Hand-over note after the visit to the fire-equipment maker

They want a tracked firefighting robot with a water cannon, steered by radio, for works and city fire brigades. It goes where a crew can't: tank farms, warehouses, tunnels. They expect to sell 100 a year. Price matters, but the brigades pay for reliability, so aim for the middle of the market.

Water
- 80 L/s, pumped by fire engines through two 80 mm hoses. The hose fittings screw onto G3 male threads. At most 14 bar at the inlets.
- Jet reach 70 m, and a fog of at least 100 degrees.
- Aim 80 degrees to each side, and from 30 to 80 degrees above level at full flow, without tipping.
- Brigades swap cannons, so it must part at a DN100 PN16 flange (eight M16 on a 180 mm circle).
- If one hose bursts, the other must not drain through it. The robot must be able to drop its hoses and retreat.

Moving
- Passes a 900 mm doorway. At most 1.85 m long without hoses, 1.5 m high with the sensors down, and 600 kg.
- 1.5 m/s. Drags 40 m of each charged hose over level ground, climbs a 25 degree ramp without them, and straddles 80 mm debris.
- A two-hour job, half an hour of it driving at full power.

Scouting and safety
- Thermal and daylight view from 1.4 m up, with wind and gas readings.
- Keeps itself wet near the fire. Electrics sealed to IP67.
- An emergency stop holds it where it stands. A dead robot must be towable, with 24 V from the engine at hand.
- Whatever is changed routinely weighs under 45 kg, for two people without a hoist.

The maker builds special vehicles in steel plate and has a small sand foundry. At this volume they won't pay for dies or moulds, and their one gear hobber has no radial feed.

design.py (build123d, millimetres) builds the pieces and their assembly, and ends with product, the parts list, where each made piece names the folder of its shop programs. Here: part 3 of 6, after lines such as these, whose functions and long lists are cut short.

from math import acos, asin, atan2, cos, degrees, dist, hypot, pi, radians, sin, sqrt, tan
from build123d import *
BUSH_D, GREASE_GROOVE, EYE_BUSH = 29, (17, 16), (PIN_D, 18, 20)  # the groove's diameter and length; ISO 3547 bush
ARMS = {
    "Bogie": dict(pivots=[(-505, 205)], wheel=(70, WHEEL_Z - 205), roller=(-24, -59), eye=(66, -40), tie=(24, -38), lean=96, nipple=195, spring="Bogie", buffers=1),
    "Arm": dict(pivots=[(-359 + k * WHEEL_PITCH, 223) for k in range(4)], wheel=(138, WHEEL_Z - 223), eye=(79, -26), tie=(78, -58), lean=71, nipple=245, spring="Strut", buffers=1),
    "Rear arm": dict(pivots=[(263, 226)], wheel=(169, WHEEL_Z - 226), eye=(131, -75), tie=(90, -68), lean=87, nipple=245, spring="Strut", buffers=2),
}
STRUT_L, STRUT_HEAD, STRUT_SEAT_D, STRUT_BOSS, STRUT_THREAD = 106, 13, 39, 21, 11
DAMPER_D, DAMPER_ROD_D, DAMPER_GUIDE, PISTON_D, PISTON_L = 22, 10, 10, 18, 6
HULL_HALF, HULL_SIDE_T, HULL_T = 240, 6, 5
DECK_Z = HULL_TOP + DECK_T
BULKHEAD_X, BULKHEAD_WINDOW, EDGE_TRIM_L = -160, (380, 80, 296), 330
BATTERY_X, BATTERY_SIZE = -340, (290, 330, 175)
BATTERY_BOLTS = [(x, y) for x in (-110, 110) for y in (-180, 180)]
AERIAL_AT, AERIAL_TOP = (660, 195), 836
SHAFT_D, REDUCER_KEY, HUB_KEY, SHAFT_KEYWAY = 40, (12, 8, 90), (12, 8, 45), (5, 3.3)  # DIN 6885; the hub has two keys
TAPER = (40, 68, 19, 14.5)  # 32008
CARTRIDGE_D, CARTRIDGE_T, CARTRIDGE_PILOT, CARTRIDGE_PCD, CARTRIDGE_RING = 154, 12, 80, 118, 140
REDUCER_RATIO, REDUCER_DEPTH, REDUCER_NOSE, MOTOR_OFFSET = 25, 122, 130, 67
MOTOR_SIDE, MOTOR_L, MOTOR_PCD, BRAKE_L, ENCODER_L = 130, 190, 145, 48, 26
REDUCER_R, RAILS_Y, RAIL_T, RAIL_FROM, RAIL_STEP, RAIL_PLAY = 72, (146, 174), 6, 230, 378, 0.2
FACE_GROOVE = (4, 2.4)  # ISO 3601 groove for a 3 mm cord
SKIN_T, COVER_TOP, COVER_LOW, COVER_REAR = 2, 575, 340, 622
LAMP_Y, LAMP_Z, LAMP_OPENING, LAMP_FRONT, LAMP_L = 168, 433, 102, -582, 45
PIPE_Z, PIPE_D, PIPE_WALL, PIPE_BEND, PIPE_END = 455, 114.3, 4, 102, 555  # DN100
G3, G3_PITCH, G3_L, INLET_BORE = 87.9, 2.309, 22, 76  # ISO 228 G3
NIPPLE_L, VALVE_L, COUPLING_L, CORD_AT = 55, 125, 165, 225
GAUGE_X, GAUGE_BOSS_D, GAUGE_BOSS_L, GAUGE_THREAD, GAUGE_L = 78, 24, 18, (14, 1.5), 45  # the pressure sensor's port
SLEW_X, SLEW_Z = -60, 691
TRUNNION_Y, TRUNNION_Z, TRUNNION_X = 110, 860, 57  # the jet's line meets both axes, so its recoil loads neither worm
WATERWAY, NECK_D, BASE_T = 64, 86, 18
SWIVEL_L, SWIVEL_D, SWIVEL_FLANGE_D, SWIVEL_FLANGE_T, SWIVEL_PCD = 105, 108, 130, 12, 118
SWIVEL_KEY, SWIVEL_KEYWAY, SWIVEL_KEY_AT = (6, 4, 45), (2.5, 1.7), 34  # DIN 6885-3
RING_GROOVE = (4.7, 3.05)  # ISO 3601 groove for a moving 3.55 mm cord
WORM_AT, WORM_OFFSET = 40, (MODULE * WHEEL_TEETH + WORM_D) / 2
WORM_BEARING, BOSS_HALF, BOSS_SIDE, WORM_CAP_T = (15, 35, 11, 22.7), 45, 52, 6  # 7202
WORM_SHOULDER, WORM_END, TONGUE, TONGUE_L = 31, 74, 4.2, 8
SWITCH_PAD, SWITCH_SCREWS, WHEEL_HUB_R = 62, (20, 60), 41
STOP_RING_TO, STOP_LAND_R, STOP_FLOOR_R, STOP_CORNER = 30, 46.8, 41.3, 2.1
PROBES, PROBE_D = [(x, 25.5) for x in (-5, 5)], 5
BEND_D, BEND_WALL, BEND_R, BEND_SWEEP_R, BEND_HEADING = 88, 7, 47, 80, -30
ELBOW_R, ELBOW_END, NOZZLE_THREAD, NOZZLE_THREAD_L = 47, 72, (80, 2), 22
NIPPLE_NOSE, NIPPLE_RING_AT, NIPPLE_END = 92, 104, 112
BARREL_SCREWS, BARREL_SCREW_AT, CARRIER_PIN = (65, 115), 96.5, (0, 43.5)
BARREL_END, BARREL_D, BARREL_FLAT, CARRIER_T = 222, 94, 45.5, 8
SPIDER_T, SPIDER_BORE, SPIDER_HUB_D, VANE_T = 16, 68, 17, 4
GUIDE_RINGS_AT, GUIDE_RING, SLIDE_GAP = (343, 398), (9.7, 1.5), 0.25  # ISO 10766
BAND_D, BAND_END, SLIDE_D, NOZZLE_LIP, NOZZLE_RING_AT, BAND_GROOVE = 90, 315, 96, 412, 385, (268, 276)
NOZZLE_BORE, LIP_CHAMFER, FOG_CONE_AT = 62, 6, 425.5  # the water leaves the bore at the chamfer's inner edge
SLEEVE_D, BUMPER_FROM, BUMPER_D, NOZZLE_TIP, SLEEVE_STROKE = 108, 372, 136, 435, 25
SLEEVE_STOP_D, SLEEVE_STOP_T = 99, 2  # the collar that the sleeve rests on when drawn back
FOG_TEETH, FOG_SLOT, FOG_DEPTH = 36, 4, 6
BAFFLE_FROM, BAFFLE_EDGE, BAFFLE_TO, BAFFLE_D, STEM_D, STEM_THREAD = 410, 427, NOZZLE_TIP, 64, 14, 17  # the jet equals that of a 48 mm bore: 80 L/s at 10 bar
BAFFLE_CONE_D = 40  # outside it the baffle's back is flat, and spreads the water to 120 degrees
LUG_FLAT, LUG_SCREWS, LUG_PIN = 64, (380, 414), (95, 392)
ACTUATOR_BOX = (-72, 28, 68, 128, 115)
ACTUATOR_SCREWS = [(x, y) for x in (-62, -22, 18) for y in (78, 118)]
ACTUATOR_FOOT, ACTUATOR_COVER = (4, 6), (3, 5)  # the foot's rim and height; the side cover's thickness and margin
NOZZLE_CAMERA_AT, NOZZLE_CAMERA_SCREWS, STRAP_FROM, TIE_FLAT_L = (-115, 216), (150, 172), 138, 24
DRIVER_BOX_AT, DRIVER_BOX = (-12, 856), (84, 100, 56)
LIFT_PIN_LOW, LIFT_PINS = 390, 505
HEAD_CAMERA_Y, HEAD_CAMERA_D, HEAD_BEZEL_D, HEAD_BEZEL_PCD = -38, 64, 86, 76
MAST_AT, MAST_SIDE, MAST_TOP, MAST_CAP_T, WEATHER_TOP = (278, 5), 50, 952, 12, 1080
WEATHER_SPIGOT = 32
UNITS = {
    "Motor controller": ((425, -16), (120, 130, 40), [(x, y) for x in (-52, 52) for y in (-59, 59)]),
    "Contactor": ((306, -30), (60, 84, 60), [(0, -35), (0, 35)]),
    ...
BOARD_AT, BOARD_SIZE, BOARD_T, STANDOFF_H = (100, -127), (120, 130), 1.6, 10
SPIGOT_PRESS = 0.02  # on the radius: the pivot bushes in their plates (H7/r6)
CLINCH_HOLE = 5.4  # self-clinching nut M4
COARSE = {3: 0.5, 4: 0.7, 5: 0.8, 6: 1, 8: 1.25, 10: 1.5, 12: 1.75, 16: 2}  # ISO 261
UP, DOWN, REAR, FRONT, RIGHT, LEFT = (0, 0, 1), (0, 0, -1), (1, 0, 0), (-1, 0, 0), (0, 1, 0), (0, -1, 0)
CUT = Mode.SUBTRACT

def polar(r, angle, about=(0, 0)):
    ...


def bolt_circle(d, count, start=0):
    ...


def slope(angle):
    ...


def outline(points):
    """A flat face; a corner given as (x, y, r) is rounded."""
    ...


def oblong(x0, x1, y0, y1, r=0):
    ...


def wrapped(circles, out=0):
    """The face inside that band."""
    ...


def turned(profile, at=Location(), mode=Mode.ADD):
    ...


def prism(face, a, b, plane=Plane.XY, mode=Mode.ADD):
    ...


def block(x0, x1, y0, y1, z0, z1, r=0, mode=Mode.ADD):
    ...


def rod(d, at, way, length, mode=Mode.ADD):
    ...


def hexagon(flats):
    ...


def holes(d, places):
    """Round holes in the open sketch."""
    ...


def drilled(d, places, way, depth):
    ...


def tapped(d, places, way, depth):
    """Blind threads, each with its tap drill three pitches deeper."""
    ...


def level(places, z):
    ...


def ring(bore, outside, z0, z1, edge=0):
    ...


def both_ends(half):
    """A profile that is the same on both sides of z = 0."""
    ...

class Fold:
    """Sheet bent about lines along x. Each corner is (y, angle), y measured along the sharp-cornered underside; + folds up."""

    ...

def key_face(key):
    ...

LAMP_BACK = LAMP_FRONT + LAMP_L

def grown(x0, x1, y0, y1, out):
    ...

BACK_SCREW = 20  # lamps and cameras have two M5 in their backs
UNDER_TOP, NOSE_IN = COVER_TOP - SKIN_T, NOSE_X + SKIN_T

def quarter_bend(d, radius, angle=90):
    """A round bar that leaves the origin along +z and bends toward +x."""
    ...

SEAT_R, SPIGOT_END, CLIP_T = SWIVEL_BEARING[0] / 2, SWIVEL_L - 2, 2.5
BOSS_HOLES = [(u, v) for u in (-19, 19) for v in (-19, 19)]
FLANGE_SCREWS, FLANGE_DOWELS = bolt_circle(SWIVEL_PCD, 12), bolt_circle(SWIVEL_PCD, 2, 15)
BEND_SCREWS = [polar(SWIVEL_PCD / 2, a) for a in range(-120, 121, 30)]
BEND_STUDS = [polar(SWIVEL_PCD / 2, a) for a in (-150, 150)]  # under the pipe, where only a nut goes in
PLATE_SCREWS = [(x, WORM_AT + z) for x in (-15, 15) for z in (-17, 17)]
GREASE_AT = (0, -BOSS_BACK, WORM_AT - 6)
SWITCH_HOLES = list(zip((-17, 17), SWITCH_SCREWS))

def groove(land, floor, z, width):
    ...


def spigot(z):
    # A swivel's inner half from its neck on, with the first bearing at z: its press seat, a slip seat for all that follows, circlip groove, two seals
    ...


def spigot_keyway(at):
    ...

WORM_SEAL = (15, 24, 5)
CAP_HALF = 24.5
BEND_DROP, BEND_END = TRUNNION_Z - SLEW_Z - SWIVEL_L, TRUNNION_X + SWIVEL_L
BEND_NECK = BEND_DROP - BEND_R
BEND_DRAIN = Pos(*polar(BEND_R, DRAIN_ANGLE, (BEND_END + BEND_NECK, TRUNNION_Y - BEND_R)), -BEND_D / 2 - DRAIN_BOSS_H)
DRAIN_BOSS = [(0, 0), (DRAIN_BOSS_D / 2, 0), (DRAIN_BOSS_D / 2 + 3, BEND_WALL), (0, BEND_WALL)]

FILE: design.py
BEND_FACES = [Pos(0, 0, -BEND_DROP) * Rot(0, 0, BEND_HEADING + 180), Plane((BEND_END, TRUNNION_Y, 0), x_dir=RIGHT, z_dir=REAR).location]
HOUSING_FACES = [Pos(0, 0, -BEND_DROP), Pos(BEND_END, TRUNNION_Y) * Rot(0, 90, 0)]
BEND_HOLES = [(face * Pos(*p), d) for faces, places, d in ((BEND_FACES, BEND_SCREWS + BEND_STUDS, 6.6), (HOUSING_FACES, FLANGE_DOWELS, 5.1)) for face in faces for p in places]


def bend_run(d):
    """Up from the slew swivel, back and out to the right, then round into the elevation swivel."""
    far = BEND_END + BEND_NECK + BEND_R
    heading = Vector(*polar(1, BEND_HEADING))
    straight = (far - BEND_SWEEP_R + BEND_SWEEP_R * heading.Y) / heading.X
    turn_y = straight * heading.Y + BEND_SWEEP_R * heading.X
    with BuildPart() as run:
        add(Plane((0, 0, -BEND_DROP), x_dir=heading) * Rot(0, 0, 90) * Solid.make_cylinder(d / 2, BEND_NECK))
        add(Plane((0, 0, -BEND_R), x_dir=heading) * quarter_bend(d, BEND_R))
        add(Solid.make_cylinder(d / 2, straight - BEND_R, Plane(heading * BEND_R, x_dir=UP, z_dir=heading)))
        add(Plane(heading * straight, x_dir=(-heading.Y, heading.X, 0), z_dir=heading) * quarter_bend(d, BEND_SWEEP_R, 90 - BEND_HEADING))
        add(Solid.make_cylinder(d / 2, TRUNNION_Y - BEND_R - turn_y, Plane((far, turn_y, 0), x_dir=UP, z_dir=RIGHT)))
        add(Plane((far, TRUNNION_Y - BEND_R, 0), x_dir=FRONT, z_dir=RIGHT) * quarter_bend(d, BEND_R))
        add(Solid.make_cylinder(d / 2, BEND_NECK, Plane((far - BEND_R, TRUNNION_Y, 0), x_dir=UP, z_dir=FRONT)))
    return run.part


def make_monitor_bend():
    with BuildPart() as bend:
        add(bend_run(BEND_D))
        for face in BEND_FACES:
            turned(ring(0, SWIVEL_FLANGE_D, 0, SWIVEL_FLANGE_T), face)
        turned(DRAIN_BOSS, BEND_DRAIN)
        add(bend_run(BEND_D - 2 * BEND_WALL), mode=CUT)
        drilled(10, [BEND_DRAIN.position], UP, 2 * BEND_WALL)  # M10 x 1
        add([at * Solid.make_cylinder(d / 2, SWIVEL_FLANGE_T) for at, d in BEND_HOLES], mode=CUT)
    return bend.part


ALONG_TRUNNION = Rot(0, 90, 0)
ELBOW_SPIGOT = [(WATERWAY / 2, ELBOW_R), (NECK_D / 2, ELBOW_R), *spigot(TRUNNION_X)]
THREAD_R = NOZZLE_THREAD[0] / 2
CORE_R = THREAD_R - 0.54 * NOZZLE_THREAD[1]
NIPPLE_NECK, NIPPLE_THREAD = ELBOW_END - 1, ELBOW_END + 3
OUTLET_NIPPLE = [(WATERWAY / 2, ELBOW_R), (NECK_D / 2, ELBOW_R), (NECK_D / 2, NIPPLE_NECK), (THREAD_R - 1.5, NIPPLE_NECK), (THREAD_R - 1.5, NIPPLE_THREAD), (THREAD_R, NIPPLE_THREAD), (THREAD_R, NIPPLE_NOSE, 1.5),
                 (SEAT_R - 0.05, NIPPLE_NOSE), *groove(SEAT_R - 0.05, SEAT_R - RING_GROOVE[1], NIPPLE_RING_AT, RING_GROOVE[0]), (SEAT_R - 0.05, NIPPLE_END, 1), (WATERWAY / 2, NIPPLE_END)]


def make_outlet_elbow():
    with BuildPart() as elbow:
        corner = Plane((0, 0, ELBOW_R), x_dir=REAR, z_dir=DOWN)
        add(corner * quarter_bend(NECK_D, ELBOW_R))
        add(corner * quarter_bend(WATERWAY, ELBOW_R), mode=CUT)
        turned(ELBOW_SPIGOT, ALONG_TRUNNION)
        spigot_keyway(ALONG_TRUNNION * Pos(0, 0, TRUNNION_X))
    return elbow.part


def make_outlet_nipple():
    # Welded on, as the whole elbow can't swing on the lathe about the jet's axis
    with BuildPart() as nipple:
        turned(OUTLET_NIPPLE)
    return nipple.part


# The nozzle's pieces are measured along the jet from the elevation axis.
BODY_FROM, BAND_FROM = BARREL_END - NOZZLE_THREAD_L, BARREL_END + CARRIER_T
SPIDER_AT, BARREL_SEAT = BODY_FROM - SPIDER_T, NIPPLE_RING_AT - 4
SPIDER_SEAT = SPIDER_AT - FACE_GROOVE[1]  # an O-ring presses the spider against the nozzle body, so that the thread clamps the carrier
BARREL = [(THREAD_R, ELBOW_END), (BARREL_D / 2, ELBOW_END, 1), (BARREL_D / 2, 102), (54, 108), (54, 128), (BARREL_D / 2, 134), (BARREL_D / 2, BARREL_END, 1), (THREAD_R, BARREL_END),
          (THREAD_R, BODY_FROM - 3), (CORE_R, BODY_FROM - 3), (CORE_R, SPIDER_SEAT), (WATERWAY / 2, SPIDER_SEAT, 2), (WATERWAY / 2, NIPPLE_END + 2, 1), (SEAT_R, NIPPLE_END + 2),
          (SEAT_R, BARREL_SEAT, 1), (CORE_R, BARREL_SEAT), (CORE_R, BARREL_SEAT - 3), (THREAD_R, BARREL_SEAT - 3)]
SLIDE_R = SLIDE_D / 2 - SLIDE_GAP
SLIDE_GROOVES = sorted([(NOZZLE_RING_AT, *RING_GROOVE), *[(z, *GUIDE_RING) for z in GUIDE_RINGS_AT]])
NOZZLE_BODY = [(NOZZLE_BORE / 2, BODY_FROM + 12), (SPIDER_BORE / 2, BODY_FROM), (THREAD_R, BODY_FROM, 1.5), (THREAD_R, BAND_FROM), (BAND_D / 2 - 0.5, BAND_FROM, 0.5), *[(BAND_D / 2 - a, BAND_GROOVE[k]) for a, k in ((0.5, 0), (3, 0), (3, 1), (0.5, 1))],
               (BAND_D / 2 - 0.5, BAND_END - SLEEVE_STOP_T), (SLEEVE_STOP_D / 2, BAND_END - SLEEVE_STOP_T, 0.5), (SLEEVE_STOP_D / 2, BAND_END), (SLIDE_R, BAND_END),
               *[p for z, width, depth in SLIDE_GROOVES for p in groove(SLIDE_R, SLIDE_D / 2 - depth, z, width)], (SLIDE_R, NOZZLE_LIP, 1), (NOZZLE_BORE / 2, NOZZLE_LIP, LIP_CHAMFER)]
NOZZLE_SLEEVE = [(SLIDE_D / 2, BAND_END, 1), (SLEEVE_D / 2, BAND_END, 4), (SLEEVE_D / 2, BUMPER_FROM - 6), (BUMPER_D / 2 - 3, BUMPER_FROM + 2), (BUMPER_D / 2, BUMPER_FROM + 25), (BUMPER_D / 2, NOZZLE_TIP, 1),
                 (60, NOZZLE_TIP), (57, NOZZLE_TIP - FOG_DEPTH - 0.5), (SLIDE_D / 2, FOG_CONE_AT)]

BAFFLE = [(4.5, BAFFLE_FROM), (8, BAFFLE_FROM), (BAFFLE_CONE_D / 2, BAFFLE_EDGE), (BAFFLE_D / 2, BAFFLE_EDGE), (BAFFLE_D / 2, BAFFLE_TO, 2), (22, BAFFLE_TO), (18, BAFFLE_TO - 4), (4.5, BAFFLE_TO - 4)]
GRIP_FLUTES, FLUTE_D, FLUTE_L = 12, 10, 34


def make_barrel():
    """It seals on the nipple's nose at any angle: screwed home, backed off until the camera is on top, and locked by two screws."""
    with BuildPart() as barrel:
        turned(BARREL)
        for span in ((ELBOW_END, ELBOW_END + TIE_FLAT_L), (STRAP_FROM - 2, BARREL_END)):
            block(-20, 20, -60, -BARREL_FLAT, *span, mode=CUT)
        tapped(5, [(0, -BARREL_FLAT, z) for z in NOZZLE_CAMERA_SCREWS], RIGHT, 7)
        for angle in BARREL_SCREWS:
            drilled(6, [(0, 0, BARREL_SCREW_AT)], (*polar(1, angle), 0), BARREL_D / 2)
        turned([(0, 0), (1.5, 0), (1.5, -7), (0, -7.9)], Pos(*CARRIER_PIN, BARREL_END), CUT)
    return barrel.part


def make_nozzle_body():
    """The bright band; the sleeve slides on two PTFE rings in its nose."""
    with BuildPart() as body:
        turned(NOZZLE_BODY)
    return body.part


def make_nozzle_sleeve():
    """Forward it gathers the water into a jet; drawn back its teeth break it into a fog of 120 degrees."""
    with BuildPart() as sleeve:
        turned(NOZZLE_SLEEVE)
        with BuildSketch(Plane.XY.offset(NOZZLE_TIP)):
            with PolarLocations(BUMPER_D / 2 - 5, FOG_TEETH):
                Rectangle(16, FOG_SLOT)
        extrude(amount=-FOG_DEPTH, mode=CUT)
        drilled(FLUTE_D, level(bolt_circle(BUMPER_D + 2, GRIP_FLUTES, 15), BUMPER_FROM - 6), UP, FLUTE_L)
        block(-30, 30, LUG_FLAT, BUMPER_D, BAND_END, LUG_SCREWS[1] + 8, mode=CUT)
        tapped(5, [(0, LUG_FLAT, z) for z in LUG_SCREWS], LEFT, 9)
    return sleeve.part


def make_baffle():
    with BuildPart() as baffle:
        turned(BAFFLE)
    return baffle.part


def make_baffle_stem():
    length = BAFFLE_FROM - BODY_FROM
    with BuildPart() as stem:
        rod(STEM_D, (0, 0, 0), UP, length)
        tapped(8, [(0, 0, 0)], UP, STEM_THREAD)
        tapped(8, [(0, 0, length)], DOWN, STEM_THREAD)
    return stem.part


SPIDER = [(4.25, 0), (THREAD_R - 1.3, 0, 0.3), (THREAD_R - 1.3, SPIDER_T, 0.3), (4.25, SPIDER_T)]


def spider_windows():
    with BuildSketch() as windows:
        Circle(SPIDER_BORE / 2)
        Circle(SPIDER_HUB_D / 2, mode=CUT)
        with PolarLocations(SPIDER_BORE / 4, 3):
            Rectangle(SPIDER_BORE / 2 + 2, VANE_T, mode=CUT)
        fillet(windows.vertices(), 4.5)
    return windows.sketch


def make_spider():
    # Three thin, deep vanes carry the baffle's stem and leave 95% of the waterway
    with BuildPart() as spider:
        turned(SPIDER)
        extrude(spider_windows(), SPIDER_T, mode=CUT)
    return spider.part


LUG_T, LUG_FOOT = 10, 8


def make_sleeve_lug():
    y, z = LUG_PIN
    foot, (low, high) = LUG_FLAT + LUG_FOOT, LUG_SCREWS
    with BuildPart() as lug:
        with BuildSketch():
            add(outline([(LUG_FLAT, low - 6), (foot, low - 6), (foot, low + 5), (y + 9, low + 5, 6), (y + 9, z + 8, 7), (foot, high - 5), (foot, high + 6), (LUG_FLAT, high + 6)]))
            holes(6.2, [LUG_PIN])
        extrude(amount=LUG_T)
        drilled(5.5, [(foot, v, LUG_T / 2) for v in LUG_SCREWS], FRONT, LUG_FOOT)
    return lug.part


def make_actuator_carrier():
    """Pinned to the barrel and clamped by the nozzle body."""
    x0, x1, y0, y1, _ = ACTUATOR_BOX
    with BuildPart() as carrier:
        with BuildSketch():
            Circle(BARREL_D / 2 + 1)
            add(outline([(-40, 10), (40, 10), (x1 + 6, y1 + 4, 4), (x0 - 20, y1 + 4, 4), (x0 - 20, y0 - 4, 4)]))
            holes(2 * THREAD_R + 0.4, [(0, 0)])
            holes(5.5, ACTUATOR_SCREWS)
            holes(3.1, [CARRIER_PIN])
        extrude(amount=CARRIER_T)
    return carrier.part


CAMERA_FOLD = Fold(6, 9, [(NOZZLE_CAMERA_AT[1] - NOZZLE_CAMERA_SCREWS[1], 90)])


def camera_bracket_blank():
    corner = CAMERA_FOLD.corners[0][0]
    lens = corner - NOZZLE_CAMERA_AT[0] - BARREL_FLAT
    half = [(20, STRAP_FROM - NOZZLE_CAMERA_SCREWS[1], 4), (28, 0), (28, lens + 20, 8)]
    with BuildSketch() as blank:
        add(CAMERA_FOLD.outline(half + [(-p[0], *p[1:]) for p in half[::-1]]))
        holes(5.5, [(0, z - NOZZLE_CAMERA_SCREWS[1]) for z in NOZZLE_CAMERA_SCREWS] + CAMERA_FOLD.places([(k * BACK_SCREW, lens) for k in (-1, 1)]))
        holes(20, CAMERA_FOLD.places([(0, lens)]))
    return blank.sketch


def make_camera_bracket():
    with BuildPart() as bracket:
        add(CAMERA_FOLD.bent(camera_bracket_blank()))
    return bracket.part


BOX_SCREWS = [(DRIVER_BOX_AT[0] + x, DRIVER_BOX_AT[1] + z) for x in (-30, 30) for z in (-38, 38)]


def make_box_plate():
    """Carries the monitor's driver box on the slew housing."""
    (x, z), (width, height, _) = DRIVER_BOX_AT, DRIVER_BOX
    low = SLEW_Z + WORM_AT - 27
    with BuildPart() as plate:
        with BuildSketch():
            add(outline([(-36, low, 4), (30, low, 4), (x + width / 2, z + height / 2, 4), (x - width / 2, z + height / 2, 4), (x - width / 2, z - height / 2, 4)]))
            holes(5.5, BOX_SCREWS + [(u, SLEW_Z + v) for u, v in PLATE_SCREWS])
            holes(16, [(0, SLEW_Z + GREASE_AT[2])])
        extrude(amount=4)
    return plate.part


# ======== Standard parts ========
HEX_HEADS = {8: (13, 5.3), 10: (16, 6.4), 12: (18, 7.5), 16: (24, 10)}
CAP_HEADS = {3: (5.5, 2.5), 4: (7, 3), 5: (8.5, 4), 6: (10, 5), 8: (13, 6)}
BUTTON_HEADS = {3: (5.7, 1.65, 2), 4: (7.6, 2.2, 2.5), 5: (9.5, 2.75, 3), 6: (10.5, 3.3, 4), 8: (14, 4.4, 5)}


def shank(d, length):
    return [(0, -length), (d / 2, -length, 0.4), (d / 2, 0)]


def hex_bolt(d, length):
    flats, h = HEX_HEADS[d]
    with BuildPart() as bolt:
        turned([*shank(d, length), (0, 0)])
        prism(hexagon(flats), 0, h)
    return bolt.part


def cap_screw(d, length):
    head, key = CAP_HEADS[d]
    with BuildPart() as screw:
        turned([*shank(d, length), (head / 2, 0), (head / 2, d, d / 10), (0, d)])
        prism(hexagon(key), 0.45 * d, d, mode=CUT)
    return screw.part


def button_screw(d, length):
    head, h, key = BUTTON_HEADS[d]
    with BuildPart() as screw:
        turned([*shank(d, length), (head / 2, 0), (head / 2, 0.2 * h), (0.39 * head, 0.65 * h), (0.65 * key, h), (0, h)])
        prism(hexagon(key), 0.35 * h, h, mode=CUT)
    return screw.part


def set_screw(d, length):
    with BuildPart() as screw:
        turned([*shank(d, length), (0, 0)])
        prism(hexagon(d / 2), -3, 0, mode=CUT)
    return screw.part


def nut(d, flats, h):
    with BuildPart() as part:
        prism(hexagon(flats), 0, h)
        drilled(d, [(0, 0, 0)], UP, h)
    return part.part


def round_part(profile):
    with BuildPart() as part:
        turned(profile)
    return part.part


def inner_ring(bearing):
    return round_part(ring(bearing[0], bearing[3], 0, bearing[2]))


def outer_ring(bearing):
    """With its balls and seals."""
    bore, outside, width, inner = bearing
    lip = (outside - inner + bore) / 2
    return round_part([(inner / 2 + 0.05, 0.3), (lip, 0.3), (lip, 0), (outside / 2, 0), (outside / 2, width), (lip, width), (lip, width - 0.3), (inner / 2 + 0.05, width - 0.3)])


def o_ring(bore, cord):
    with BuildPart() as part:
        Torus((bore + cord) / 2, cord / 2)
    return part.part


def parallel_key(key):
    with BuildPart() as part:
        prism(key_face(key), 0, key[1], Plane.YZ)
    return part.part


def make_reducer_key():
    return parallel_key(REDUCER_KEY)


def make_hub_key():
    return parallel_key(HUB_KEY)


def make_swivel_key():
    return parallel_key(SWIVEL_KEY)


def make_taper_cup():
    return round_part([(28.3, 0), (TAPER[1] / 2, 0, 0.8), (TAPER[1] / 2, TAPER[3]), (31.9, TAPER[3])])


def make_taper_cone():
    return round_part([(SHAFT_D / 2, 0), (23, 0), (23, 1), (28.5, 1), (31.85, TAPER[3]), (31, 16), (27, 16), (27, TAPER[2]), (SHAFT_D / 2, TAPER[2], 0.8)])


def make_shaft_seal():
    return round_part([(27.3, 2), (30, 2), (30, 6), (34, 6), (34, 0), (36, 0), (36, 8), (27.8, 8), (28.5, 5)])


def make_worm_seal():
    bore, outside, width = WORM_SEAL
    return round_part([(bore / 2 - 0.1, 1), (bore / 2 + 1.5, 1), (bore / 2 + 1.5, width - 1.5), (outside / 2 - 1.2, width - 1.5), (outside / 2 - 1.2, 0), (outside / 2, 0), (outside / 2, width), (bore / 2 + 0.3, width)])


def make_guide_ring():
    width, depth = GUIDE_RING
    with BuildPart() as guide:
        turned(ring(SLIDE_D - 2 * depth, SLIDE_D - 0.06, 0.1, width - 0.1))
        block(0, SLIDE_D, -1, 1, 0, width, mode=CUT)
    return guide.part


def make_circlip():
    with BuildPart() as clip:
        turned(ring(72, 84, 0, CLIP_T))
        block(0, 50, -3, 3, 0, CLIP_T, mode=CUT)
    return clip.part


def make_eye_bolt():
    with BuildPart() as eye:
        turned([*shank(12, 20), (15, 0), (15, 4), (8, 10), (0, 10)])
        with Locations(Location((0, 0, 27), (90, 0, 0))):
            Torus(21, 6)
    return eye.part


def cable_gland(cable):
    """With its seal drawn tight on the cable."""
    with BuildPart() as gland:
        turned([(4, -8), (8, -8), (8, 0), (7.5, 0), (7.5, 16), (8.8, 16), (6, 21), (4, 21)])
        prism(hexagon(18), 0, 5)
        prism(hexagon(18), 8, 16)
        drilled(8, [(0, 0, 0)], UP, 5)
        drilled(cable, [(0, 0, 0)], UP, 21)
    return gland.part


def make_small_gland():
    return cable_gland(4.5)


def make_large_gland():
    return cable_gland(5.7)


def make_feed_gland():
    return cable_gland(7.6)


TIE_MOUNT_H = 5


def make_tie_mount():
    with BuildPart() as base:
        block(-10, 10, -10, 10, 0, 2, 2)
        block(-5, 5, -3, 3, 2, TIE_MOUNT_H)
        block(-2.6, 2.6, -3, 3, 2, 3.6, mode=CUT)
    return base.part


SEALING_WASHERS = {6: (6.7, 11, 1), 8: (8.7, 14, 1), 10: (10.7, 16, 1.5)}


def sealing_washer(d):
    # Steel ring and rubber lip as one
    bore, outside, t = SEALING_WASHERS[d]
    return round_part(ring(bore, outside, 0, t))


def spring_pin(d, length):
    with BuildPart() as pin:
        turned(ring(0.6 * d, d, 0, length, min(0.4, d / 15)))
        block(0, d, -0.4, 0.4, 0, length, mode=CUT)
    return pin.part


def make_lock_nut():
    with BuildPart() as part:
        add(nut(10, 16, 8.4))
        turned([(5, 8.4), (7.5, 8.4), (6.4, 11.4), (5, 11.4)])
    return part.part


RUBBER_GROMMET_HOLE = 25  # hole in the panel
RUBBER_GROMMET_T = 2  # panel thickness
RUBBER_GROMMET_BORE = 19  # bore, for the cable
RUBBER_GROMMET_OD = 31  # flange diameter
RUBBER_GROMMET_F = 2  # flange thickness, each side
RUBBER_GROMMET_H = 6  # height over all
RUBBER_GROMMET_SKIN = 0  # skin that closes the bore at the outer face, 0 if open


def make_grommet():
    with BuildPart() as grommet:
        with Locations((0, 0, RUBBER_GROMMET_F / 2), (0, 0, -RUBBER_GROMMET_T - RUBBER_GROMMET_F / 2)):
            Cylinder(RUBBER_GROMMET_OD / 2, RUBBER_GROMMET_F)
        fillet(grommet.edges(), 0.4 * RUBBER_GROMMET_F)
        with Locations((0, 0, -RUBBER_GROMMET_T / 2)):
            Cylinder(RUBBER_GROMMET_HOLE / 2, RUBBER_GROMMET_T)  # the groove that the panel sits in
        with Locations((0, 0, RUBBER_GROMMET_F - RUBBER_GROMMET_SKIN)):
            Cylinder(RUBBER_GROMMET_BORE / 2, RUBBER_GROMMET_H - RUBBER_GROMMET_SKIN, align=(Align.CENTER, Align.CENTER, Align.MAX), mode=Mode.SUBTRACT)
        rims = grommet.edges().filter_by(GeomType.CIRCLE).filter_by(lambda e: abs(e.radius - RUBBER_GROMMET_BORE / 2) < 0.01).sort_by(Axis.Z)
        fillet(rims[:1] if RUBBER_GROMMET_SKIN else rims, 0.2 * RUBBER_GROMMET_F)
    return grommet.part


def make_clinch_nut():
    return round_part([(2, -0.9), (CLINCH_HOLE / 2, -0.9), (CLINCH_HOLE / 2, 0), (3.95, 0), (3.95, 2), (2, 2)])


GREASE_NIPPLE_D = 6  # thread, major diameter
GREASE_NIPPLE_DEEP = 5.5  # length of the thread
GREASE_NIPPLE_AF = 7  # hexagon, across flats
GREASE_NIPPLE_BODY = 3  # height of the hexagon
GREASE_NIPPLE_ANGLE = 0  # the head's lean from the thread's axis
GREASE_NIPPLE_Z = 3  # height at which the head's axis leaves the thread's
GREASE_NIPPLE_OUT = 0  # along the head's axis to its foot
GREASE_NIPPLE_HEAD = 6.5  # diameter of the head's bead, which the coupler grips


def make_grease_nipple():
    lean = radians(GREASE_NIPPLE_ANGLE)
    along = (sin(lean), 0, cos(lean))
    with BuildPart() as nipple:
        Cylinder(GREASE_NIPPLE_D / 2, GREASE_NIPPLE_DEEP, align=(Align.CENTER, Align.CENTER, Align.MAX))
        chamfer(nipple.edges().group_by(Axis.Z)[0], 0.6)
        with BuildSketch():
            RegularPolygon(GREASE_NIPPLE_AF / 2, 6, major_radius=False, rotation=30)  # a flat faces +x
        extrude(amount=GREASE_NIPPLE_BODY)
        with BuildSketch(Plane(origin=(0, 0, GREASE_NIPPLE_Z), x_dir=(along[2], 0, -along[0]), z_dir=(0, -1, 0))):  # half the head
            f = GREASE_NIPPLE_OUT
            Polygon((0, 0), (3, 0), (3, f), (2.45, f + 1.4), (2.45, f + 2.8), (GREASE_NIPPLE_HEAD / 2, f + 3.8), (GREASE_NIPPLE_HEAD / 2, f + 4.9), (1.6, f + 7.5), (0, f + 7.5), align=None)
        revolve(axis=Axis((0, 0, GREASE_NIPPLE_Z), along))
        with Locations(Plane(origin=(0, 0, GREASE_NIPPLE_Z), x_dir=(along[2], 0, -along[0]), z_dir=along).offset(GREASE_NIPPLE_OUT + 7.5)):
            Cylinder(1, 1, mode=Mode.SUBTRACT)
            with Locations((0, 0, -0.9)):
                Sphere(0.9)  # the ball that closes it
        with Locations((0, 0, -GREASE_NIPPLE_DEEP)):
            Cylinder(1.25, GREASE_NIPPLE_DEEP + GREASE_NIPPLE_Z, align=(Align.CENTER, Align.CENTER, Align.MIN), mode=Mode.SUBTRACT)
    return nipple.part


def make_standoff():
    with BuildPart() as standoff:
        prism(hexagon(5.5), 0, STANDOFF_H)
        rod(3, (0, 0, 0), DOWN, 5)
        drilled(3, [(0, 0, STANDOFF_H)], DOWN, 7)
    return standoff.part


def make_eye_bush():
    bore, outside, length = EYE_BUSH
    with BuildPart() as bush:
        turned(ring(bore, outside + 2 * SPIGOT_PRESS, -length / 2, length / 2, 0.3))
        block(0, outside, -0.1, 0.1, -length, length, mode=CUT)
    return bush.part


def make_drain_plug():
    with BuildPart() as plug:
        turned([*shank(10, 8), (7, 0), (7, 3, 0.5), (0, 3)])
        prism(hexagon(5), -2, 3, mode=CUT)
    return plug.part


def make_blanking_plug():
    return round_part([(0, 0), (16, 0), (16, -6), (17.5, -6), (18.5, -SKIN_T), (18, -SKIN_T), (18, 0), (24, 0), (22, 4), (0, 5)])


def make_pipe_elbow():
    with BuildPart() as elbow:
        add(quarter_bend(PIPE_D, PIPE_BEND))
        add(quarter_bend(PIPE_D - 2 * PIPE_WALL, PIPE_BEND), mode=CUT)
    return elbow.part


# ======== Bought units ========
REDUCER_FACE, MOTOR_AXIS = -HULL_SIDE_T, -HULL_SIDE_T - MOTOR_OFFSET
MOTOR_BOLTS = bolt_circle(MOTOR_PCD, 4, 45)


def make_reducer_case():
    back = REDUCER_FACE - REDUCER_DEPTH
    with BuildPart() as case:
        prism(wrapped([(0, 0, REDUCER_R), (-62, 0, 52)]), back, REDUCER_FACE - 8)
        rod(146, (0, 0, REDUCER_FACE), DOWN, 20)
        prism(oblong(-65, 65, MOTOR_AXIS - 65, MOTOR_AXIS + 65, 8), -REDUCER_NOSE, 22 - REDUCER_NOSE, Plane.YZ)
        rod(100, (-REDUCER_NOSE, 0, MOTOR_AXIS), REAR, 60)
        drilled(CARTRIDGE_PILOT, [(0, 0, REDUCER_FACE)], DOWN, 8)
        drilled(60.2, [(0, 0, REDUCER_FACE)], DOWN, 105)
        drilled(126, [(0, 0, MOTOR_AXIS - 18.2)], DOWN, 19.8)
        drilled(110, [(-REDUCER_NOSE, 0, MOTOR_AXIS)], REAR, 5)
        drilled(36.2, [(-REDUCER_NOSE, 0, MOTOR_AXIS)], REAR, REDUCER_NOSE)
        drilled(10, level(bolt_circle(CARTRIDGE_PCD, 6), REDUCER_FACE), DOWN, 19)
        drilled(8, [(-REDUCER_NOSE, y, MOTOR_AXIS + z) for y, z in MOTOR_BOLTS], REAR, 19)
    return case.part


def make_reducer_output():
    with BuildPart() as output:
        turned(ring(SHAFT_D, 60, REDUCER_FACE - 104.9, REDUCER_FACE - 8))
        turned(ring(60, 124, REDUCER_FACE - 104.9, MOTOR_AXIS - 18.3))
        block(0, SHAFT_D / 2 + SHAFT_KEYWAY[1], -REDUCER_KEY[0] / 2, REDUCER_KEY[0] / 2, -120, 0, mode=CUT)
    return output.part


def make_reducer_pinion():
    """Its hollow end is keyed to the motor's shaft."""
    with BuildPart() as pinion:
        turned([(11, 6), (18, 6), (18, REDUCER_NOSE - 30.5), (0, REDUCER_NOSE - 30.5), (0, 50), (11, 50)])
        block(0, 13.7, -3, 3, 6, 50, mode=CUT)
    return pinion.part


def make_motor_stator():
    half, flat = MOTOR_SIDE / 2, 25
    with BuildPart() as stator:
        block(-half, half, -half, half, -14, 0, 8)
        prism(outline(both_ends([(-half, flat), (-flat, half), (flat, half), (half, flat)])), -MOTOR_L, -14)
        rod(109.9, (0, 0, 0), UP, 4)
        block(half, half + 14, -18, 18, -62, -26, 2)  # lead outlet
        drilled(9, level(MOTOR_BOLTS, 0), DOWN, 14)
        turned([(0, 4), (11.1, 4), (11.1, -30), (35.5, -30), (35.5, 30 - MOTOR_L), (10.1, 30 - MOTOR_L), (10.1, -MOTOR_L), (0, -MOTOR_L)], mode=CUT)
    return stator.part


def make_motor_rotor():
    tail = -MOTOR_L - BRAKE_L - 15
    with BuildPart() as rotor:
        turned([(0, 50), (11, 50, 1), (11, -30.1), (35, -30.1), (35, 30.1 - MOTOR_L), (10, 30.1 - MOTOR_L), (10, tail), (0, tail)])
        block(0, 13.5, -3, 3, 10, 45)
    return rotor.part


def make_motor_brake():
    return round_part([(10.1, 0), (60, 0), (60, -12), (64, -12), (64, -BRAKE_L, 2), (10.1, -BRAKE_L)])


def make_motor_encoder():
    return round_part([(10.1, 0), (29, 0), (29, -ENCODER_L, 2), (0, -ENCODER_L), (0, -16), (10.1, -16)])


BATTERY_POLES, FUSE_STUDS, FUSE_H = (105, 35), [(0, -32), (0, -62)], 8


def make_battery():
    length, width, height = BATTERY_SIZE
    with BuildPart() as battery:
        block(-length / 2, length / 2, -width / 2, width / 2, 0, height, 8)
        block(-130, 130, -194, 194, 0, 5, 6)
        drilled(9, level(BATTERY_BOLTS, 0), UP, 5)
        for side in (-1, 1):
            turned([(0, 0), (11, 0), (11, 8), (4, 8), (4, 20), (0, 20)], Pos(BATTERY_POLES[0], side * BATTERY_POLES[1], height))
            prism(oblong(-65, 65, height - 20, height + 36, 14) - oblong(-57, 57, height - 30, height + 28, 6), side * 125 - 8, side * 125 + 8, Plane.XZ)  # handle
    return battery.part


def make_main_fuse():
    """Two fuses on one strap, bolted straight to the battery's plus pole."""
    with BuildPart() as fuse:
        block(-14, 14, FUSE_STUDS[1][1] - 15, -15, 0, FUSE_H + 2, 3)
        block(-12, 12, -20, 11, 8, 9.5, 3)
        drilled(8.4, [(0, 0, 8)], UP, 2)
        for place in FUSE_STUDS:
            turned([(0, 0), (11, 0), (11, 6), (4, 6), (4, 20), (0, 20)], Pos(*place, FUSE_H))
    return fuse.part


def make_edge_trim():
    with BuildPart() as trim:
        prism(oblong(-2, HULL_T + 2, -2, 9, 1.5) - oblong(0, HULL_T, 0, 10), -EDGE_TRIM_L / 2, EDGE_TRIM_L / 2, Plane.XZ)
    return trim.part


def tray_unit(name, studs=()):
    """A case on a base plate with fixing holes, and its M8 studs."""
    _, (length, width, height), fixings = UNITS[name]
    x, y = (length / 2 - 13, width / 2) if fixings[0][0] else (length / 2, width / 2 - 13)
    with BuildPart() as unit:
        block(-length / 2, length / 2, -width / 2, width / 2, 0, 4, 3)
        block(-x, x, -y, y, 4, height, 3)
        drilled(5.5, level(fixings, 0), UP, 4)
        for place in studs:
            turned([(0, 0), (8, 0), (8, 6), (4, 6), (4, 20), (0, 20)], Pos(*place, height))
    return unit.part


CONTACTOR_STUDS = [(-17, 0), (17, 0)]


def make_stop_button():
    return round_part([(0, -50), (10, -50), (10, -14), (11, -14), (11, 0), (15, 0), (15, 11), (10, 11), (10, 20), (20, 20), (20, 34), (13, 39), (0, 39)])


def make_key_switch():
    with BuildPart() as switch:
        turned([(0, -50), (10, -50), (10, -14), (11, -14), (11, 0), (15, 0), (15, 14, 2), (0, 14)])
        block(-10, 10, -1, 1, 14, 36)
    return switch.part


def make_panel_socket():
    return round_part([(0, -30), (10, -30), (10, -14), (11, -14), (11, 0), (16, 0), (16, 4), (13, 4), (13, 8), (15, 8), (15, 24, 2), (0, 24)])


def make_breather():
    # Lets the sealed hull breathe as it warms and is quenched, and opens wide if a cell vents
    with BuildPart() as vent:
        turned([(0, 6), (8.5, 6), (8.5, -17), (11, -17, 0.5), (11, 10), (18, 10), (18, 22, 2), (0, 22)])
        prism(hexagon(30) - Face(Wire.make_circle(9)), 0, 6)
    return vent.part


def make_obstacle_sensor():
    with BuildPart() as sensor:
        block(-13, 13, -24, 24, 0, 60, 3)
        rod(22, (0, 0, 0), DOWN, 14)
        drilled(16, [(0, y, 60) for y in (-12, 12)], DOWN, 1)
    return sensor.part


def make_aerial():
    top = AERIAL_TOP - DECK_Z
    return round_part([(0, -18), (3, -18), (3, -12), (8, -12), (8, 0), (12, 0), (12, 14, 2), (5, 20), (5, 150), (9, 155), (9, 185), (7, 190), (7, top - 14), (8, top - 14), (8, top, 2), (0, top)])


def sealed_housing(d, length, front):
    """A round lamp or camera: two M5 and a socket in its back."""
    with BuildPart() as housing:
        turned([(0, -10), (7, -10), (7, 0), (d / 2, 0, 2), *front, (0, length - 4)])
        drilled(5, [(k * BACK_SCREW, 0, 0) for k in (-1, 1)], UP, 10)
    return housing.part


NOSE_CAMERA_L, NOZZLE_CAMERA_L = LAMP_BACK - NOSE_IN - 3, 95


def make_headlamp():
    return sealed_housing(106, LAMP_L, [(53, LAMP_L, 2), (30, LAMP_L), (30, LAMP_L - 4)])


def make_nose_camera():
    return sealed_housing(62, NOSE_CAMERA_L, [(31, NOSE_CAMERA_L, 1), (23, NOSE_CAMERA_L), (23, NOSE_CAMERA_L - 4)])


def make_nozzle_camera():
    """A square body behind a round lens hood."""
    with BuildPart() as camera:
        block(-28, 28, -28, 28, 0, 56, 5)
        drilled(5, [(k * BACK_SCREW, 0, 0) for k in (-1, 1)], UP, 10)
        add(sealed_housing(54, NOZZLE_CAMERA_L, [(27, 66), (29, 68), (29, NOZZLE_CAMERA_L, 2), (23, NOZZLE_CAMERA_L), (23, NOZZLE_CAMERA_L - 4)]))
    return camera.part


def make_head_camera():
    with BuildPart() as camera:
        turned([(0, -70), (7, -70), (7, -62), (HEAD_CAMERA_D / 2, -62, 1), (HEAD_CAMERA_D / 2, 0), (HEAD_BEZEL_D / 2, 0), (HEAD_BEZEL_D / 2, 5, 1), (34, 5), (32, 11), (23, 11), (23, 5), (0, 5)])
        drilled(3.4, level(bolt_circle(HEAD_BEZEL_PCD, 4, 45), 0), UP, 5)
    return camera.part


def make_weather_sensor():
    """Ultrasonic wind sensor over a six-gas probe."""
    top = WEATHER_TOP - MAST_TOP - MAST_CAP_T
    with BuildPart() as sensor:
        turned([(0, -110), (14, -110, 2), (14, -MAST_CAP_T), (WEATHER_SPIGOT / 2, -MAST_CAP_T, 1), (WEATHER_SPIGOT / 2, 0), (20, 0), (20, 8), (15, 10), (15, 20), (21, 24), (21, top - 36), (0, top - 36)])
        for place in bolt_circle(30, 4, 45):
            rod(10, (*place, top - 36), UP, 12)
        turned([(0, top - 26), (20, top - 26), (29, top - 20), (29, top, 3), (0, top)])
    return sensor.part


def make_pressure_sensor():
    with BuildPart() as sensor:
        turned([*shank(GAUGE_THREAD[0], 12), (10, 0), (10, GAUGE_L - 6, 1), (6, GAUGE_L - 6), (6, GAUGE_L), (0, GAUGE_L)])
        prism(hexagon(22), 0, 9)
    return sensor.part


def make_sprinkler():
    with BuildPart() as head:
        turned([(8, 0), (22, 0), (22, 3), (12, 6), (12, 20), (6, 22), (6, 28), (0, 28), (0, 18), (5, 18), (5, 11), (8, 11)])
        block(-32, 32, -5, 5, 22, 26, 4)  # shut-off cock
        for heading in bolt_circle(2, 8, 22.5):  # an umbrella over the rear half
            drilled(2, [(0, 0, 13)], (*heading, slope(20)), 15)
    return head.part


def make_mist_nozzle():
    with BuildPart() as nozzle:
        turned([(0, -8), (5, -8, 0.5), (5, 9, 2), (0, 9)])
        prism(hexagon(12), 0.5, 5.5)
        drilled(2, [(0, 0, -8)], UP, 17)
        block(-0.6, 0.6, -6, 6, 7, 9, mode=CUT)
    return nozzle.part


def make_drain_valve():
    with BuildPart() as valve:
        turned([(0, 3), (3, 3), (3, -8), (6, -8), (6, 18), (0, 18)])
        prism(hexagon(17) - Face(Wire.make_circle(5)), 0, 10)
    return valve.part


FLAP_HINGE, FLAP_SEAT = (-38, 0, 85), 90


def make_check_valve():
    with BuildPart() as valve:
        turned([(G3 / 2, 0), (50, 0, 2), (50, 22), (56, 30), (56, 55), (54, 57), (54, 75), (58, 77), (58, 95), (50, VALVE_L - G3_L), (G3 / 2, VALVE_L - G3_L), (G3 / 2, VALVE_L, 1),
                (34, VALVE_L), (34, G3_L), (G3 / 2, G3_L)])
        block(-42, 42, -42, 42, 30, FLAP_SEAT, 20, CUT)
        drilled(INLET_BORE, [(0, 0, 0)], UP, 30)
        drilled(4.2, [(FLAP_HINGE[0], -36, FLAP_HINGE[2])], RIGHT, 72)
    return valve.part


def make_check_flap():
    with BuildPart() as flap:
        rod(73, (0, 0, FLAP_SEAT), DOWN, 3)
        block(FLAP_HINGE[0], -25, -10, 10, FLAP_HINGE[2] - 1.5, FLAP_SEAT - 3)
        rod(4, (FLAP_HINGE[0], -35.9, FLAP_HINGE[2]), RIGHT, 71.8)
    return flap.part


def make_hose_coupling():
    """A solenoid in its ribbed collar lets the hose go, so that the robot can back out of a fire."""
    with BuildPart() as coupling:
        turned([(G3 / 2, 0), (50, 0, 2), (50, 30), (45, 36), (45, 58), (54, 64), (54, 104), (50, 110), (50, 122), (41, 122), (41, 140), (45, 140), (45, 155), (42, COUPLING_L),
                (36, COUPLING_L), (36, G3_L), (G3 / 2, G3_L)])
        for count, root, low, high in ((8, 53, 66, 102), (4, 49, 4, 28)):  # grip ribs, spanner lugs
            with BuildSketch(Plane.XY.offset(low)):
                with PolarLocations(root, count):
                    RectangleRounded(8, 12, 2)
            extrude(amount=high - low)
    return coupling.part


GEARMOTOR_L, GEARMOTOR_SOCKET = 165, 140


def make_gear_motor():
    pilot = WORM_BEARING[1] / 2 - 0.05
    with BuildPart() as motor:
        turned([(4.1, -2), (15, -2), (15, -3), (pilot, -3), (pilot, 0), (23, 0), (23, 62), (22, 62), (22, GEARMOTOR_L - 40), (23, GEARMOTOR_L - 40), (23, GEARMOTOR_L, 2), (0, GEARMOTOR_L), (0, 20.1), (4.1, 20.1)])
        prism(oblong(-CAP_HALF, CAP_HALF, -CAP_HALF, CAP_HALF, 5) - Face(Wire.make_circle(20)), 0, WORM_CAP_T)
        drilled(4.5, level(BOSS_HOLES, 0), UP, WORM_CAP_T)
        rod(14, (20, 0, GEARMOTOR_SOCKET), REAR, 16)
    return motor.part


def make_gear_motor_shaft():
    with BuildPart() as shaft:
        rod(8, (0, 0, 20), DOWN, 22.5)
        block(-4, 4, 0.1 - TONGUE / 2, TONGUE / 2 - 0.1, -10.5, -2.5)
    return shaft.part


def make_limit_switch():
    """Two inductive switches in one block; each probe sees only its own end of the stop ring's gap."""
    with BuildPart() as switch:
        prism(oblong(-22, 22, SWITCH_SCREWS[0] - 11, SWITCH_SCREWS[1] + 5, 4), -4, 0, Plane.XZ)
        for x in (-7, 7):
            rod(11, (x, 8, SWITCH_SCREWS[0] - 2), UP, 42)
        for x, z in PROBES:
            rod(PROBE_D, (x, 0, z), LEFT, SWITCH_PAD - STOP_LAND_R - 0.5)
        drilled(4.5, [(x, 0, z) for x, z in SWITCH_HOLES], RIGHT, 4)
    return switch.part


ACTUATOR_TOP = BAND_FROM + ACTUATOR_BOX[4]
ACTUATOR_LEAD = (ACTUATOR_BOX[0] - 22, 98, ACTUATOR_TOP - 28)


def make_nozzle_actuator():
    (_, side, y0, y1, _), (rim, foot), (t, margin) = ACTUATOR_BOX, ACTUATOR_FOOT, ACTUATOR_COVER
    cover = (y0, y1, BAND_FROM + foot, ACTUATOR_TOP - 13)
    with BuildPart() as actuator:
        block(*ACTUATOR_BOX[:4], BAND_FROM, ACTUATOR_TOP, 3)
        prism(outline([(*p, 4) for p in grown(*ACTUATOR_BOX[:4], rim)]), BAND_FROM, BAND_FROM + foot)
        prism(outline([(*p, 3) for p in grown(*cover, -margin)]), side, side + t, Plane.YZ)
        for y, z in grown(*cover, -2 * margin):
            turned(ring(2, 5.5, 0, 1.6, 0.4), Plane((side + t, y, z), z_dir=REAR).location)
        prism(oblong(*ACTUATOR_BOX[:4]) - outline([(*p, 2.4) for p in grown(*ACTUATOR_BOX[:4], -0.6)]), ACTUATOR_TOP - 13, ACTUATOR_TOP - 12, mode=CUT)  # the cover's seam
        for place in ACTUATOR_SCREWS:
            turned(ring(2.5, 7, 0, 2, 0.5), Pos(*place, ACTUATOR_TOP))  # its screws
        rod(15, ACTUATOR_LEAD, REAR, 22)
        drilled(16.2, [(0, LUG_PIN[0], ACTUATOR_TOP)], DOWN, 60)
        drilled(5, level(ACTUATOR_SCREWS, BAND_FROM), UP, 11)
    return actuator.part


def make_nozzle_actuator_rod():
    y, z = LUG_PIN
    with BuildPart() as plunger:
        rod(16, (0, y, ACTUATOR_TOP - 60), UP, 92)
        block(-11, 11, y - 8, y + 8, z - 16, z + 9, 2)
        block(-5.2, 5.2, y - 8, y + 8, z - 9, z + 9, mode=CUT)
        drilled(6, [(-11, y, z)], REAR, 22)
    return plunger.part


BOX_SOCKETS = {"nozzle": (-1, 10, 33), "camera": (-1, 10, 11), "elevation limit": (-1, 10, -11), "slew limit": (-1, 10, -33), "slew": (1, -14, -30), "elevation": (1, -14, 0)}
BOX_FEEDS = (-22, 8)


def make_driver_box():
    width, height, depth = DRIVER_BOX
    with BuildPart() as box:
        prism(oblong(-width / 2, width / 2, -height / 2, height / 2, 6), -depth / 2, depth / 2, Plane.XZ)
        for side, y, z in BOX_SOCKETS.values():
            rod(14, (side * width / 2, y, z), (side, 0, 0), 6)
        for x in BOX_FEEDS:
            rod(14, (x, -10, -height / 2), DOWN, 6)
        drilled(5, [(x - DRIVER_BOX_AT[0], depth / 2, z - DRIVER_BOX_AT[1]) for x, z in BOX_SCREWS], LEFT, 10)
    return box.part

def make_lift_actuator():
    with BuildPart() as actuator:
        prism(wrapped([(-38, 0, 22), (0, 0, 22)]), 14, 44)
        prism(outline([(-10, 14), (-10, -10, 9.9), (10, -10, 9.9), (10, 14)]), -10, 10, Plane.XZ)
        drilled(8.2, [(0, -10, 0)], RIGHT, 20)
        rod(34, (-38, 0, 44), UP, 56)
        rod(33, (0, 0, 44), UP, LIFT_PINS - 62)
        drilled(20.2, [(0, 0, 44)], UP, LIFT_PINS)
    return actuator.part


def make_lift_actuator_rod():
    with BuildPart() as plunger:
        turned(ring(0, 20, 44, LIFT_PINS + 10, 1))
        drilled(8.2, [(0, -10, LIFT_PINS)], RIGHT, 20)
    return plunger.part


# ======== Parts list ========
def thread(male, d, pitch, a, b):
    a, b = ((0, 0, p) if isinstance(p, (int, float)) else p for p in (a, b))
    return {"male": male, "d": d, "pitch": pitch, "from": a, "to": b}


def taps(d, places, way, depth):
    return [thread(False, d, COARSE[d], p, tuple(Vector(p) + Vector(way) * depth)) for p in places]


def stud_threads(places, z):
    return [thread(True, 8, COARSE[8], (*p, z + 8), (*p, z + 20)) for p in places]


def made(material, finish, *names, **more):
    return {name: {"folder": name.lower().replace(" ", "_"), "material": material, "finish": finish, **more} for name in names}


def unit(name, material, finish, grams, *threads):
    return {"bought": name, "material": material, "finish": finish, "grams": grams, **({"threads": list(threads)} if threads else {})}


RED, BLACK, GREY = "#dc1f1c paint", "black paint", "#37393c paint"
S235, S355, SHEET, C45, STAINLESS = "mild steel S235", "structural steel S355", "steel DC01", "steel C45", "stainless steel 304"
ALUMINIUM, CAST = "aluminium 6061-T6", "aluminium A356"
REDUCER = "bevel-helical reducer 25:1, 400 N m, hollow output 40 mm"
MOTOR = "brushless motor 48 V 2500 W, 3000 rpm, 8 N m, 130 frame, with 24 V 16 N m spring brake and encoder"
GEAR_MOTOR = "planetary gear motor 46 mm, 24 V 60 W, 60 rpm, 5 N m, encoder, IP67"
NOZZLE_ACTUATOR = "electric linear actuator 24 V, 800 N, 6 mm/s, stroke 25, box type, IP67"
LIFT_ACTUATOR = "electric linear actuator 24 V, 500 N, 25 mm/s, stroke 400, IP67"
DAMPER = "sealed oil damper 22 mm, stroke 24, 3 N s/mm, bushed 16 mm eye with spring seat, rod end M10"
CHECK_VALVE, TAPER_BEARING, SWIVEL_RACE = "swing check valve G3, 16 bar", "taper roller bearing 32008, 40 x 68 x 19", "thin section bearing 75 x 95 x 10, four-point, full complement, C0 17 kN, sealed, stainless"
WHEEL_RACE, ROLLER_RACE = "deep groove ball bearing 6204 2RS C3, 20 x 47 x 14", "deep groove ball bearing 6804 2RS C3, 20 x 32 x 7"
WORM_RACE = "angular contact ball bearing 7202 B 2RS, 15 x 35 x 11"
LAMP, NOSE_CAMERA, NOZZLE_CAMERA, HEAD_CAMERA = "LED headlamp 24 V 15 W, IP67", "driving camera, PoE 4 W, IP68", "aiming camera, PoE 4 W, IP68", "thermal and daylight camera, PoE 6 W, IP68"
BACK_TAPS = taps(5, [(k * BACK_SCREW, 0, 0) for k in (-1, 1)], UP, 10)
PANEL_THREAD = thread(True, 22, 1.5, 0, -14)
PIECES = {
    **made(S235, BLACK, "Hull floor", "Hull side", "Bulkhead", "Deck", "Battery lid", "Drive lid", "Service lid", "Lid handle", "Drive rail", "Frame post", "Ballast plate", "Floor boss", "Eye boss", "Lamp bracket", "Lamp tunnel"),
    **made("rubber EPDM", "black rubber", "Battery gasket", "Drive gasket", "Service gasket"),
    **made(S355, BLACK, "Frame plate", "Inner frame plate", "Fork plate", *[f"{arm} plate" for arm in ARMS], "End plate", "Camera bracket"),
    **made(C45, "blackened steel", "Wheel hub", "Rear hub", "Roller hub", "Carrier hub", "Spindle", "Strut eye", "Jack post", "Tension bridge", "Frame spacer", "Bearing housing"),
    **made(C45, "zinc steel", "Wheel sleeve", "Roller sleeve", "Clamp sleeve"),
    **made("phosphor bronze", "bronze", "Pivot bush", "Worm wheel"),
    **made("spring steel", BLACK, "Strut spring", "Bogie spring"),
    **made("wear steel 450 HB", BLACK, "Sprocket"),
    **made("alloy steel 42CrMo4", "zinc steel", "Drive shaft"),
    **made("alloy steel 42CrMo4", "blackened steel", "Sprocket hub"),
    **made(ALUMINIUM, BLACK, "Road wheel", "Idler wheel", "Roller", "Worm cap", "Slew knob", "Elevation handwheel", "Nozzle sleeve", "Baffle", "Actuator carrier", "Box plate", "Head floor"),
    **made(ALUMINIUM, "aluminium", "Tray", "Lacing post", "Camera bezel", "Lift tube", "Lift plug", "Lift flange", "Lift clevis", "Spider"),
    **made(ALUMINIUM, RED, "Retainer", "Sleeve lug"),
    **made(SHEET, RED, "Top panel", "Hood top", "Top hatch", "Column trim", "Bonnet", "Side panel", "Vented side panel", "Tail panel", "Fascia", "Chin", "Vent plate", "Column left half", "Column right half"),
    **made(SHEET, GREY, "Wedge", "Wedge face"),
    **made(SHEET, BLACK, "Grille", "Lamp mask", "Column panel", "Jack guard"),
    **made(S235, RED, "Chin bar", "Top frame", "Ridge bar", "Hood tab", "Seam tab", "Column foot", "Mast", "Mast cap"),
    **made("acetal (POM)", "black plastic", "Column cap", "Slider"),
    **made(STAINLESS, RED, "Main pipe", "Spray pipe", "Gauge boss", "Riser flange", "Inlet wye", "Inlet nipple", "Pedestal", "Pedestal foot", "Saddle", "Cable stay"),
    **made(STAINLESS, "stainless steel", "Baffle stem", "Bearing shim", "Slide strip", "Seal liner", "Slew stop ring", "Elevation stop ring"),
    **made("stainless steel 420", "stainless steel", "Worm", "Stop pin", "Frame pin", "Arm pin"),
    **made(CAST, RED, "Monitor base", "Swivel housing", "Monitor bend", "Outlet elbow", "Sensor head"),
    **made(CAST, GREY, "Front shroud", "Rear shroud"),
    **made(ALUMINIUM, RED, "Outlet nipple", threads=[thread(True, *NOZZLE_THREAD, NIPPLE_THREAD, NIPPLE_NOSE)]),
    **made(ALUMINIUM, BLACK, "Barrel", threads=[thread(False, *NOZZLE_THREAD, ELBOW_END, BARREL_SEAT), thread(False, *NOZZLE_THREAD, BODY_FROM, BARREL_END)]),
    **made(ALUMINIUM, "aluminium", "Nozzle body", threads=[thread(True, *NOZZLE_THREAD, BODY_FROM, BARREL_END + 2)]),
    **made("FR4", "green", "Control board"),
    "Track": unit("rubber track 150 x 60 x 52, flame-retardant, antistatic, steel cord", "rubber", "black rubber", 15000),
    "Reducer case": unit(REDUCER, "cast iron", GREY, 13400, *taps(10, level(bolt_circle(CARTRIDGE_PCD, 6), REDUCER_FACE), DOWN, 19), *taps(8, [(-REDUCER_NOSE, y, MOTOR_AXIS + z) for y, z in MOTOR_BOLTS], REAR, 19)),
    "Reducer output": unit(REDUCER, "steel", "steel", 2600),
    "Reducer pinion": unit(REDUCER, "steel", "steel", 700),
    "Motor stator": unit(MOTOR, "aluminium and steel", BLACK, 9000),
    "Motor rotor": unit(MOTOR, "steel", "steel", 4000),
    "Motor brake": unit(MOTOR, "steel", "zinc steel", 3300),
    "Motor encoder": unit(MOTOR, "aluminium", "aluminium", 200),
    "Taper cup": unit(TAPER_BEARING, "bearing steel 100Cr6", "ground steel", 89),
    "Taper cone": unit(TAPER_BEARING, "bearing steel 100Cr6", "ground steel", 181),
    "Shaft seal": unit("rotary shaft seal 55 x 72 x 8, type AS, nbr", "rubber NBR", "black rubber", 22),
    "Swivel outer ring": unit(SWIVEL_RACE, "stainless steel 420", "ground steel", 95),
    "Swivel inner ring": unit(SWIVEL_RACE, "stainless steel 420", "ground steel", 55),
    "Wheel outer ring": unit(WHEEL_RACE, "bearing steel 100Cr6", "ground steel", 74),
    "Wheel inner ring": unit(WHEEL_RACE, "bearing steel 100Cr6", "ground steel", 32),
    "Roller outer ring": unit(ROLLER_RACE, "bearing steel 100Cr6", "ground steel", 12),
    "Roller inner ring": unit(ROLLER_RACE, "bearing steel 100Cr6", "ground steel", 6),
    "Worm outer ring": unit(WORM_RACE, "bearing steel 100Cr6", "ground steel", 30),
    "Worm inner ring": unit(WORM_RACE, "bearing steel 100Cr6", "ground steel", 16),
    "Worm seal": unit("rotary shaft seal 15 x 24 x 5, type A, nbr", "rubber NBR", "black rubber", 3),
    "Guide ring": {**unit("split PTFE guide ring 96 x 93 x 9.5", "ptfe", "brown plastic", 9), "flexible": True},
    "Mist nozzle": unit("flat fan nozzle M10 x 1, 110 degrees, 6 L/min at 12 bar", STAINLESS, "stainless steel", 10, thread(True, 10, 1, 0, -8)),
    "Circlip": {**unit("external circlip DIN 471 75 x 2.5, stainless", "stainless spring steel 301", "stainless steel", 25), "flexible": True},
    "Reducer key": unit("parallel key DIN 6885 A 12 x 8 x 90", C45, "steel", 66),
    "Hub key": unit("parallel key DIN 6885 A 12 x 8 x 45", C45, "steel", 32),
    "Damper body": unit(DAMPER, "steel", "blackened steel", 280),
    "Damper rod": unit(DAMPER, "steel", "chrome", 40, thread(True, DAMPER_ROD_D, COARSE[DAMPER_ROD_D], STRUT_BOSS - STRUT_THREAD, STRUT_BOSS)),
    "Buffer": unit("rubber buffer washer 9.7 x 20 x 4, 90 Shore A", "rubber NBR", "black rubber", 1.2),
    "Swivel key": unit("parallel key DIN 6885-3 A {} x {} x {}, stainless".format(*SWIVEL_KEY), STAINLESS, "stainless steel", 8),
    "Eye bush": unit("wrapped composite bush {} x {} x {}, bronze-backed PTFE".format(*EYE_BUSH), "phosphor bronze", "bronze", 9),
    "Drain plug": unit("screw plug DIN908 M10x1, stainless, hexagon socket 5", STAINLESS, "stainless steel", 7, thread(True, 10, 1, 0, -8)),
    "Eye bolt": unit("eye bolt DIN 580 M12", "steel", "zinc steel", 180, thread(True, 12, 1.75, 0, -20)),
    **{f"{size} gland": unit(f"flameproof cable entry Ex d, M16 x 1.5, cable {span} mm, IP68", "brass", "nickel-plated", 28, thread(True, 16, 1.5, 0, -8)) for size, span in (("Small", "3 to 5"), ("Large", "5 to 8"), ("Feed", "5 to 8"))},
    "Wide washer": unit("washer ISO 7093 M6, 6.4 x 18 x 1.6", STAINLESS, "stainless steel", 3),
    "Grease nipple": unit("grease nipple M6, DIN 71412 A, straight", "zinc steel", "zinc steel", 3.1, thread(True, 6, 1, -5.5, 0)),
    **{f"Sealing washer M{d}": unit(f"stainless and nitrile sealing washer M{d}, {bore} x {outside} x {t}", STAINLESS, "stainless steel", round(0.0055 * (outside ** 2 - bore ** 2) * t, 1)) for d, (bore, outside, t) in SEALING_WASHERS.items()},
    **{f"Spring pin {size}": unit(f"stainless spring pin ISO 8752 {size}", "stainless spring steel 301", "stainless steel", grams) for size, grams in (("3x12", 0.4), ("5x20", 2), ("6x22", 3), ("8x40", 10), ("8x70", 17))},
    "Grommet": {**unit("rubber grommet for a 25 mm hole, 25 x 19, 2 mm panel", "rubber", "black rubber", 2.99), "flexible": True},
    "Lock nut": {"bought": "ISO7040 M10", "finish": "stainless steel"},
    "Clinch nut": {"bought": "CLINCH M4"},
    "Tie mount": unit("bonded cable tie base 20 x 20", "pa6", "black plastic", 1),
    "Standoff": unit("hexagon standoff M3 x 10, male and female", "brass", "nickel-plated", 2, thread(True, 3, 0.5, 0, -5), thread(False, 3, 0.5, STANDOFF_H, STANDOFF_H - 7)),
    "Panel nut": unit("panel nut M22 x 1.5", "brass", "nickel-plated", 9, thread(False, 22, 1.5, 0, 5)),
    "Breather": unit("membrane breather with 0.1 bar relief valve and flame trap, M22 x 1.5, IP68", STAINLESS, "stainless steel", 90, thread(True, 22, 1.5, 0, -17)),
    "Blanking plug": unit("hole plug 36 mm", "rubber EPDM", "black rubber", 10),
    "Pipe elbow": unit("butt-weld elbow DN100, 114.3 x 4, 90 degrees, short radius", STAINLESS, RED, 1650),
    "Check valve": unit(CHECK_VALVE, "aluminium", BLACK, 1050, thread(False, G3, G3_PITCH, 0, G3_L), thread(True, G3, G3_PITCH, VALVE_L - G3_L, VALVE_L)),
    "Check flap": unit(CHECK_VALVE, STAINLESS, "stainless steel", 110),
    "Hose coupling": unit("remote-release fire hose coupling 80 mm, G3 tail, 48 V 1 A solenoid, M8 socket, IP68", "aluminium", BLACK, 1400, thread(False, G3, G3_PITCH, 0, G3_L)),
    "Sprinkler": unit("cooling sprinkler with shut-off cock, M16 x 1.5", "brass", RED, 110, thread(False, 16, 1.5, 0, 11)),
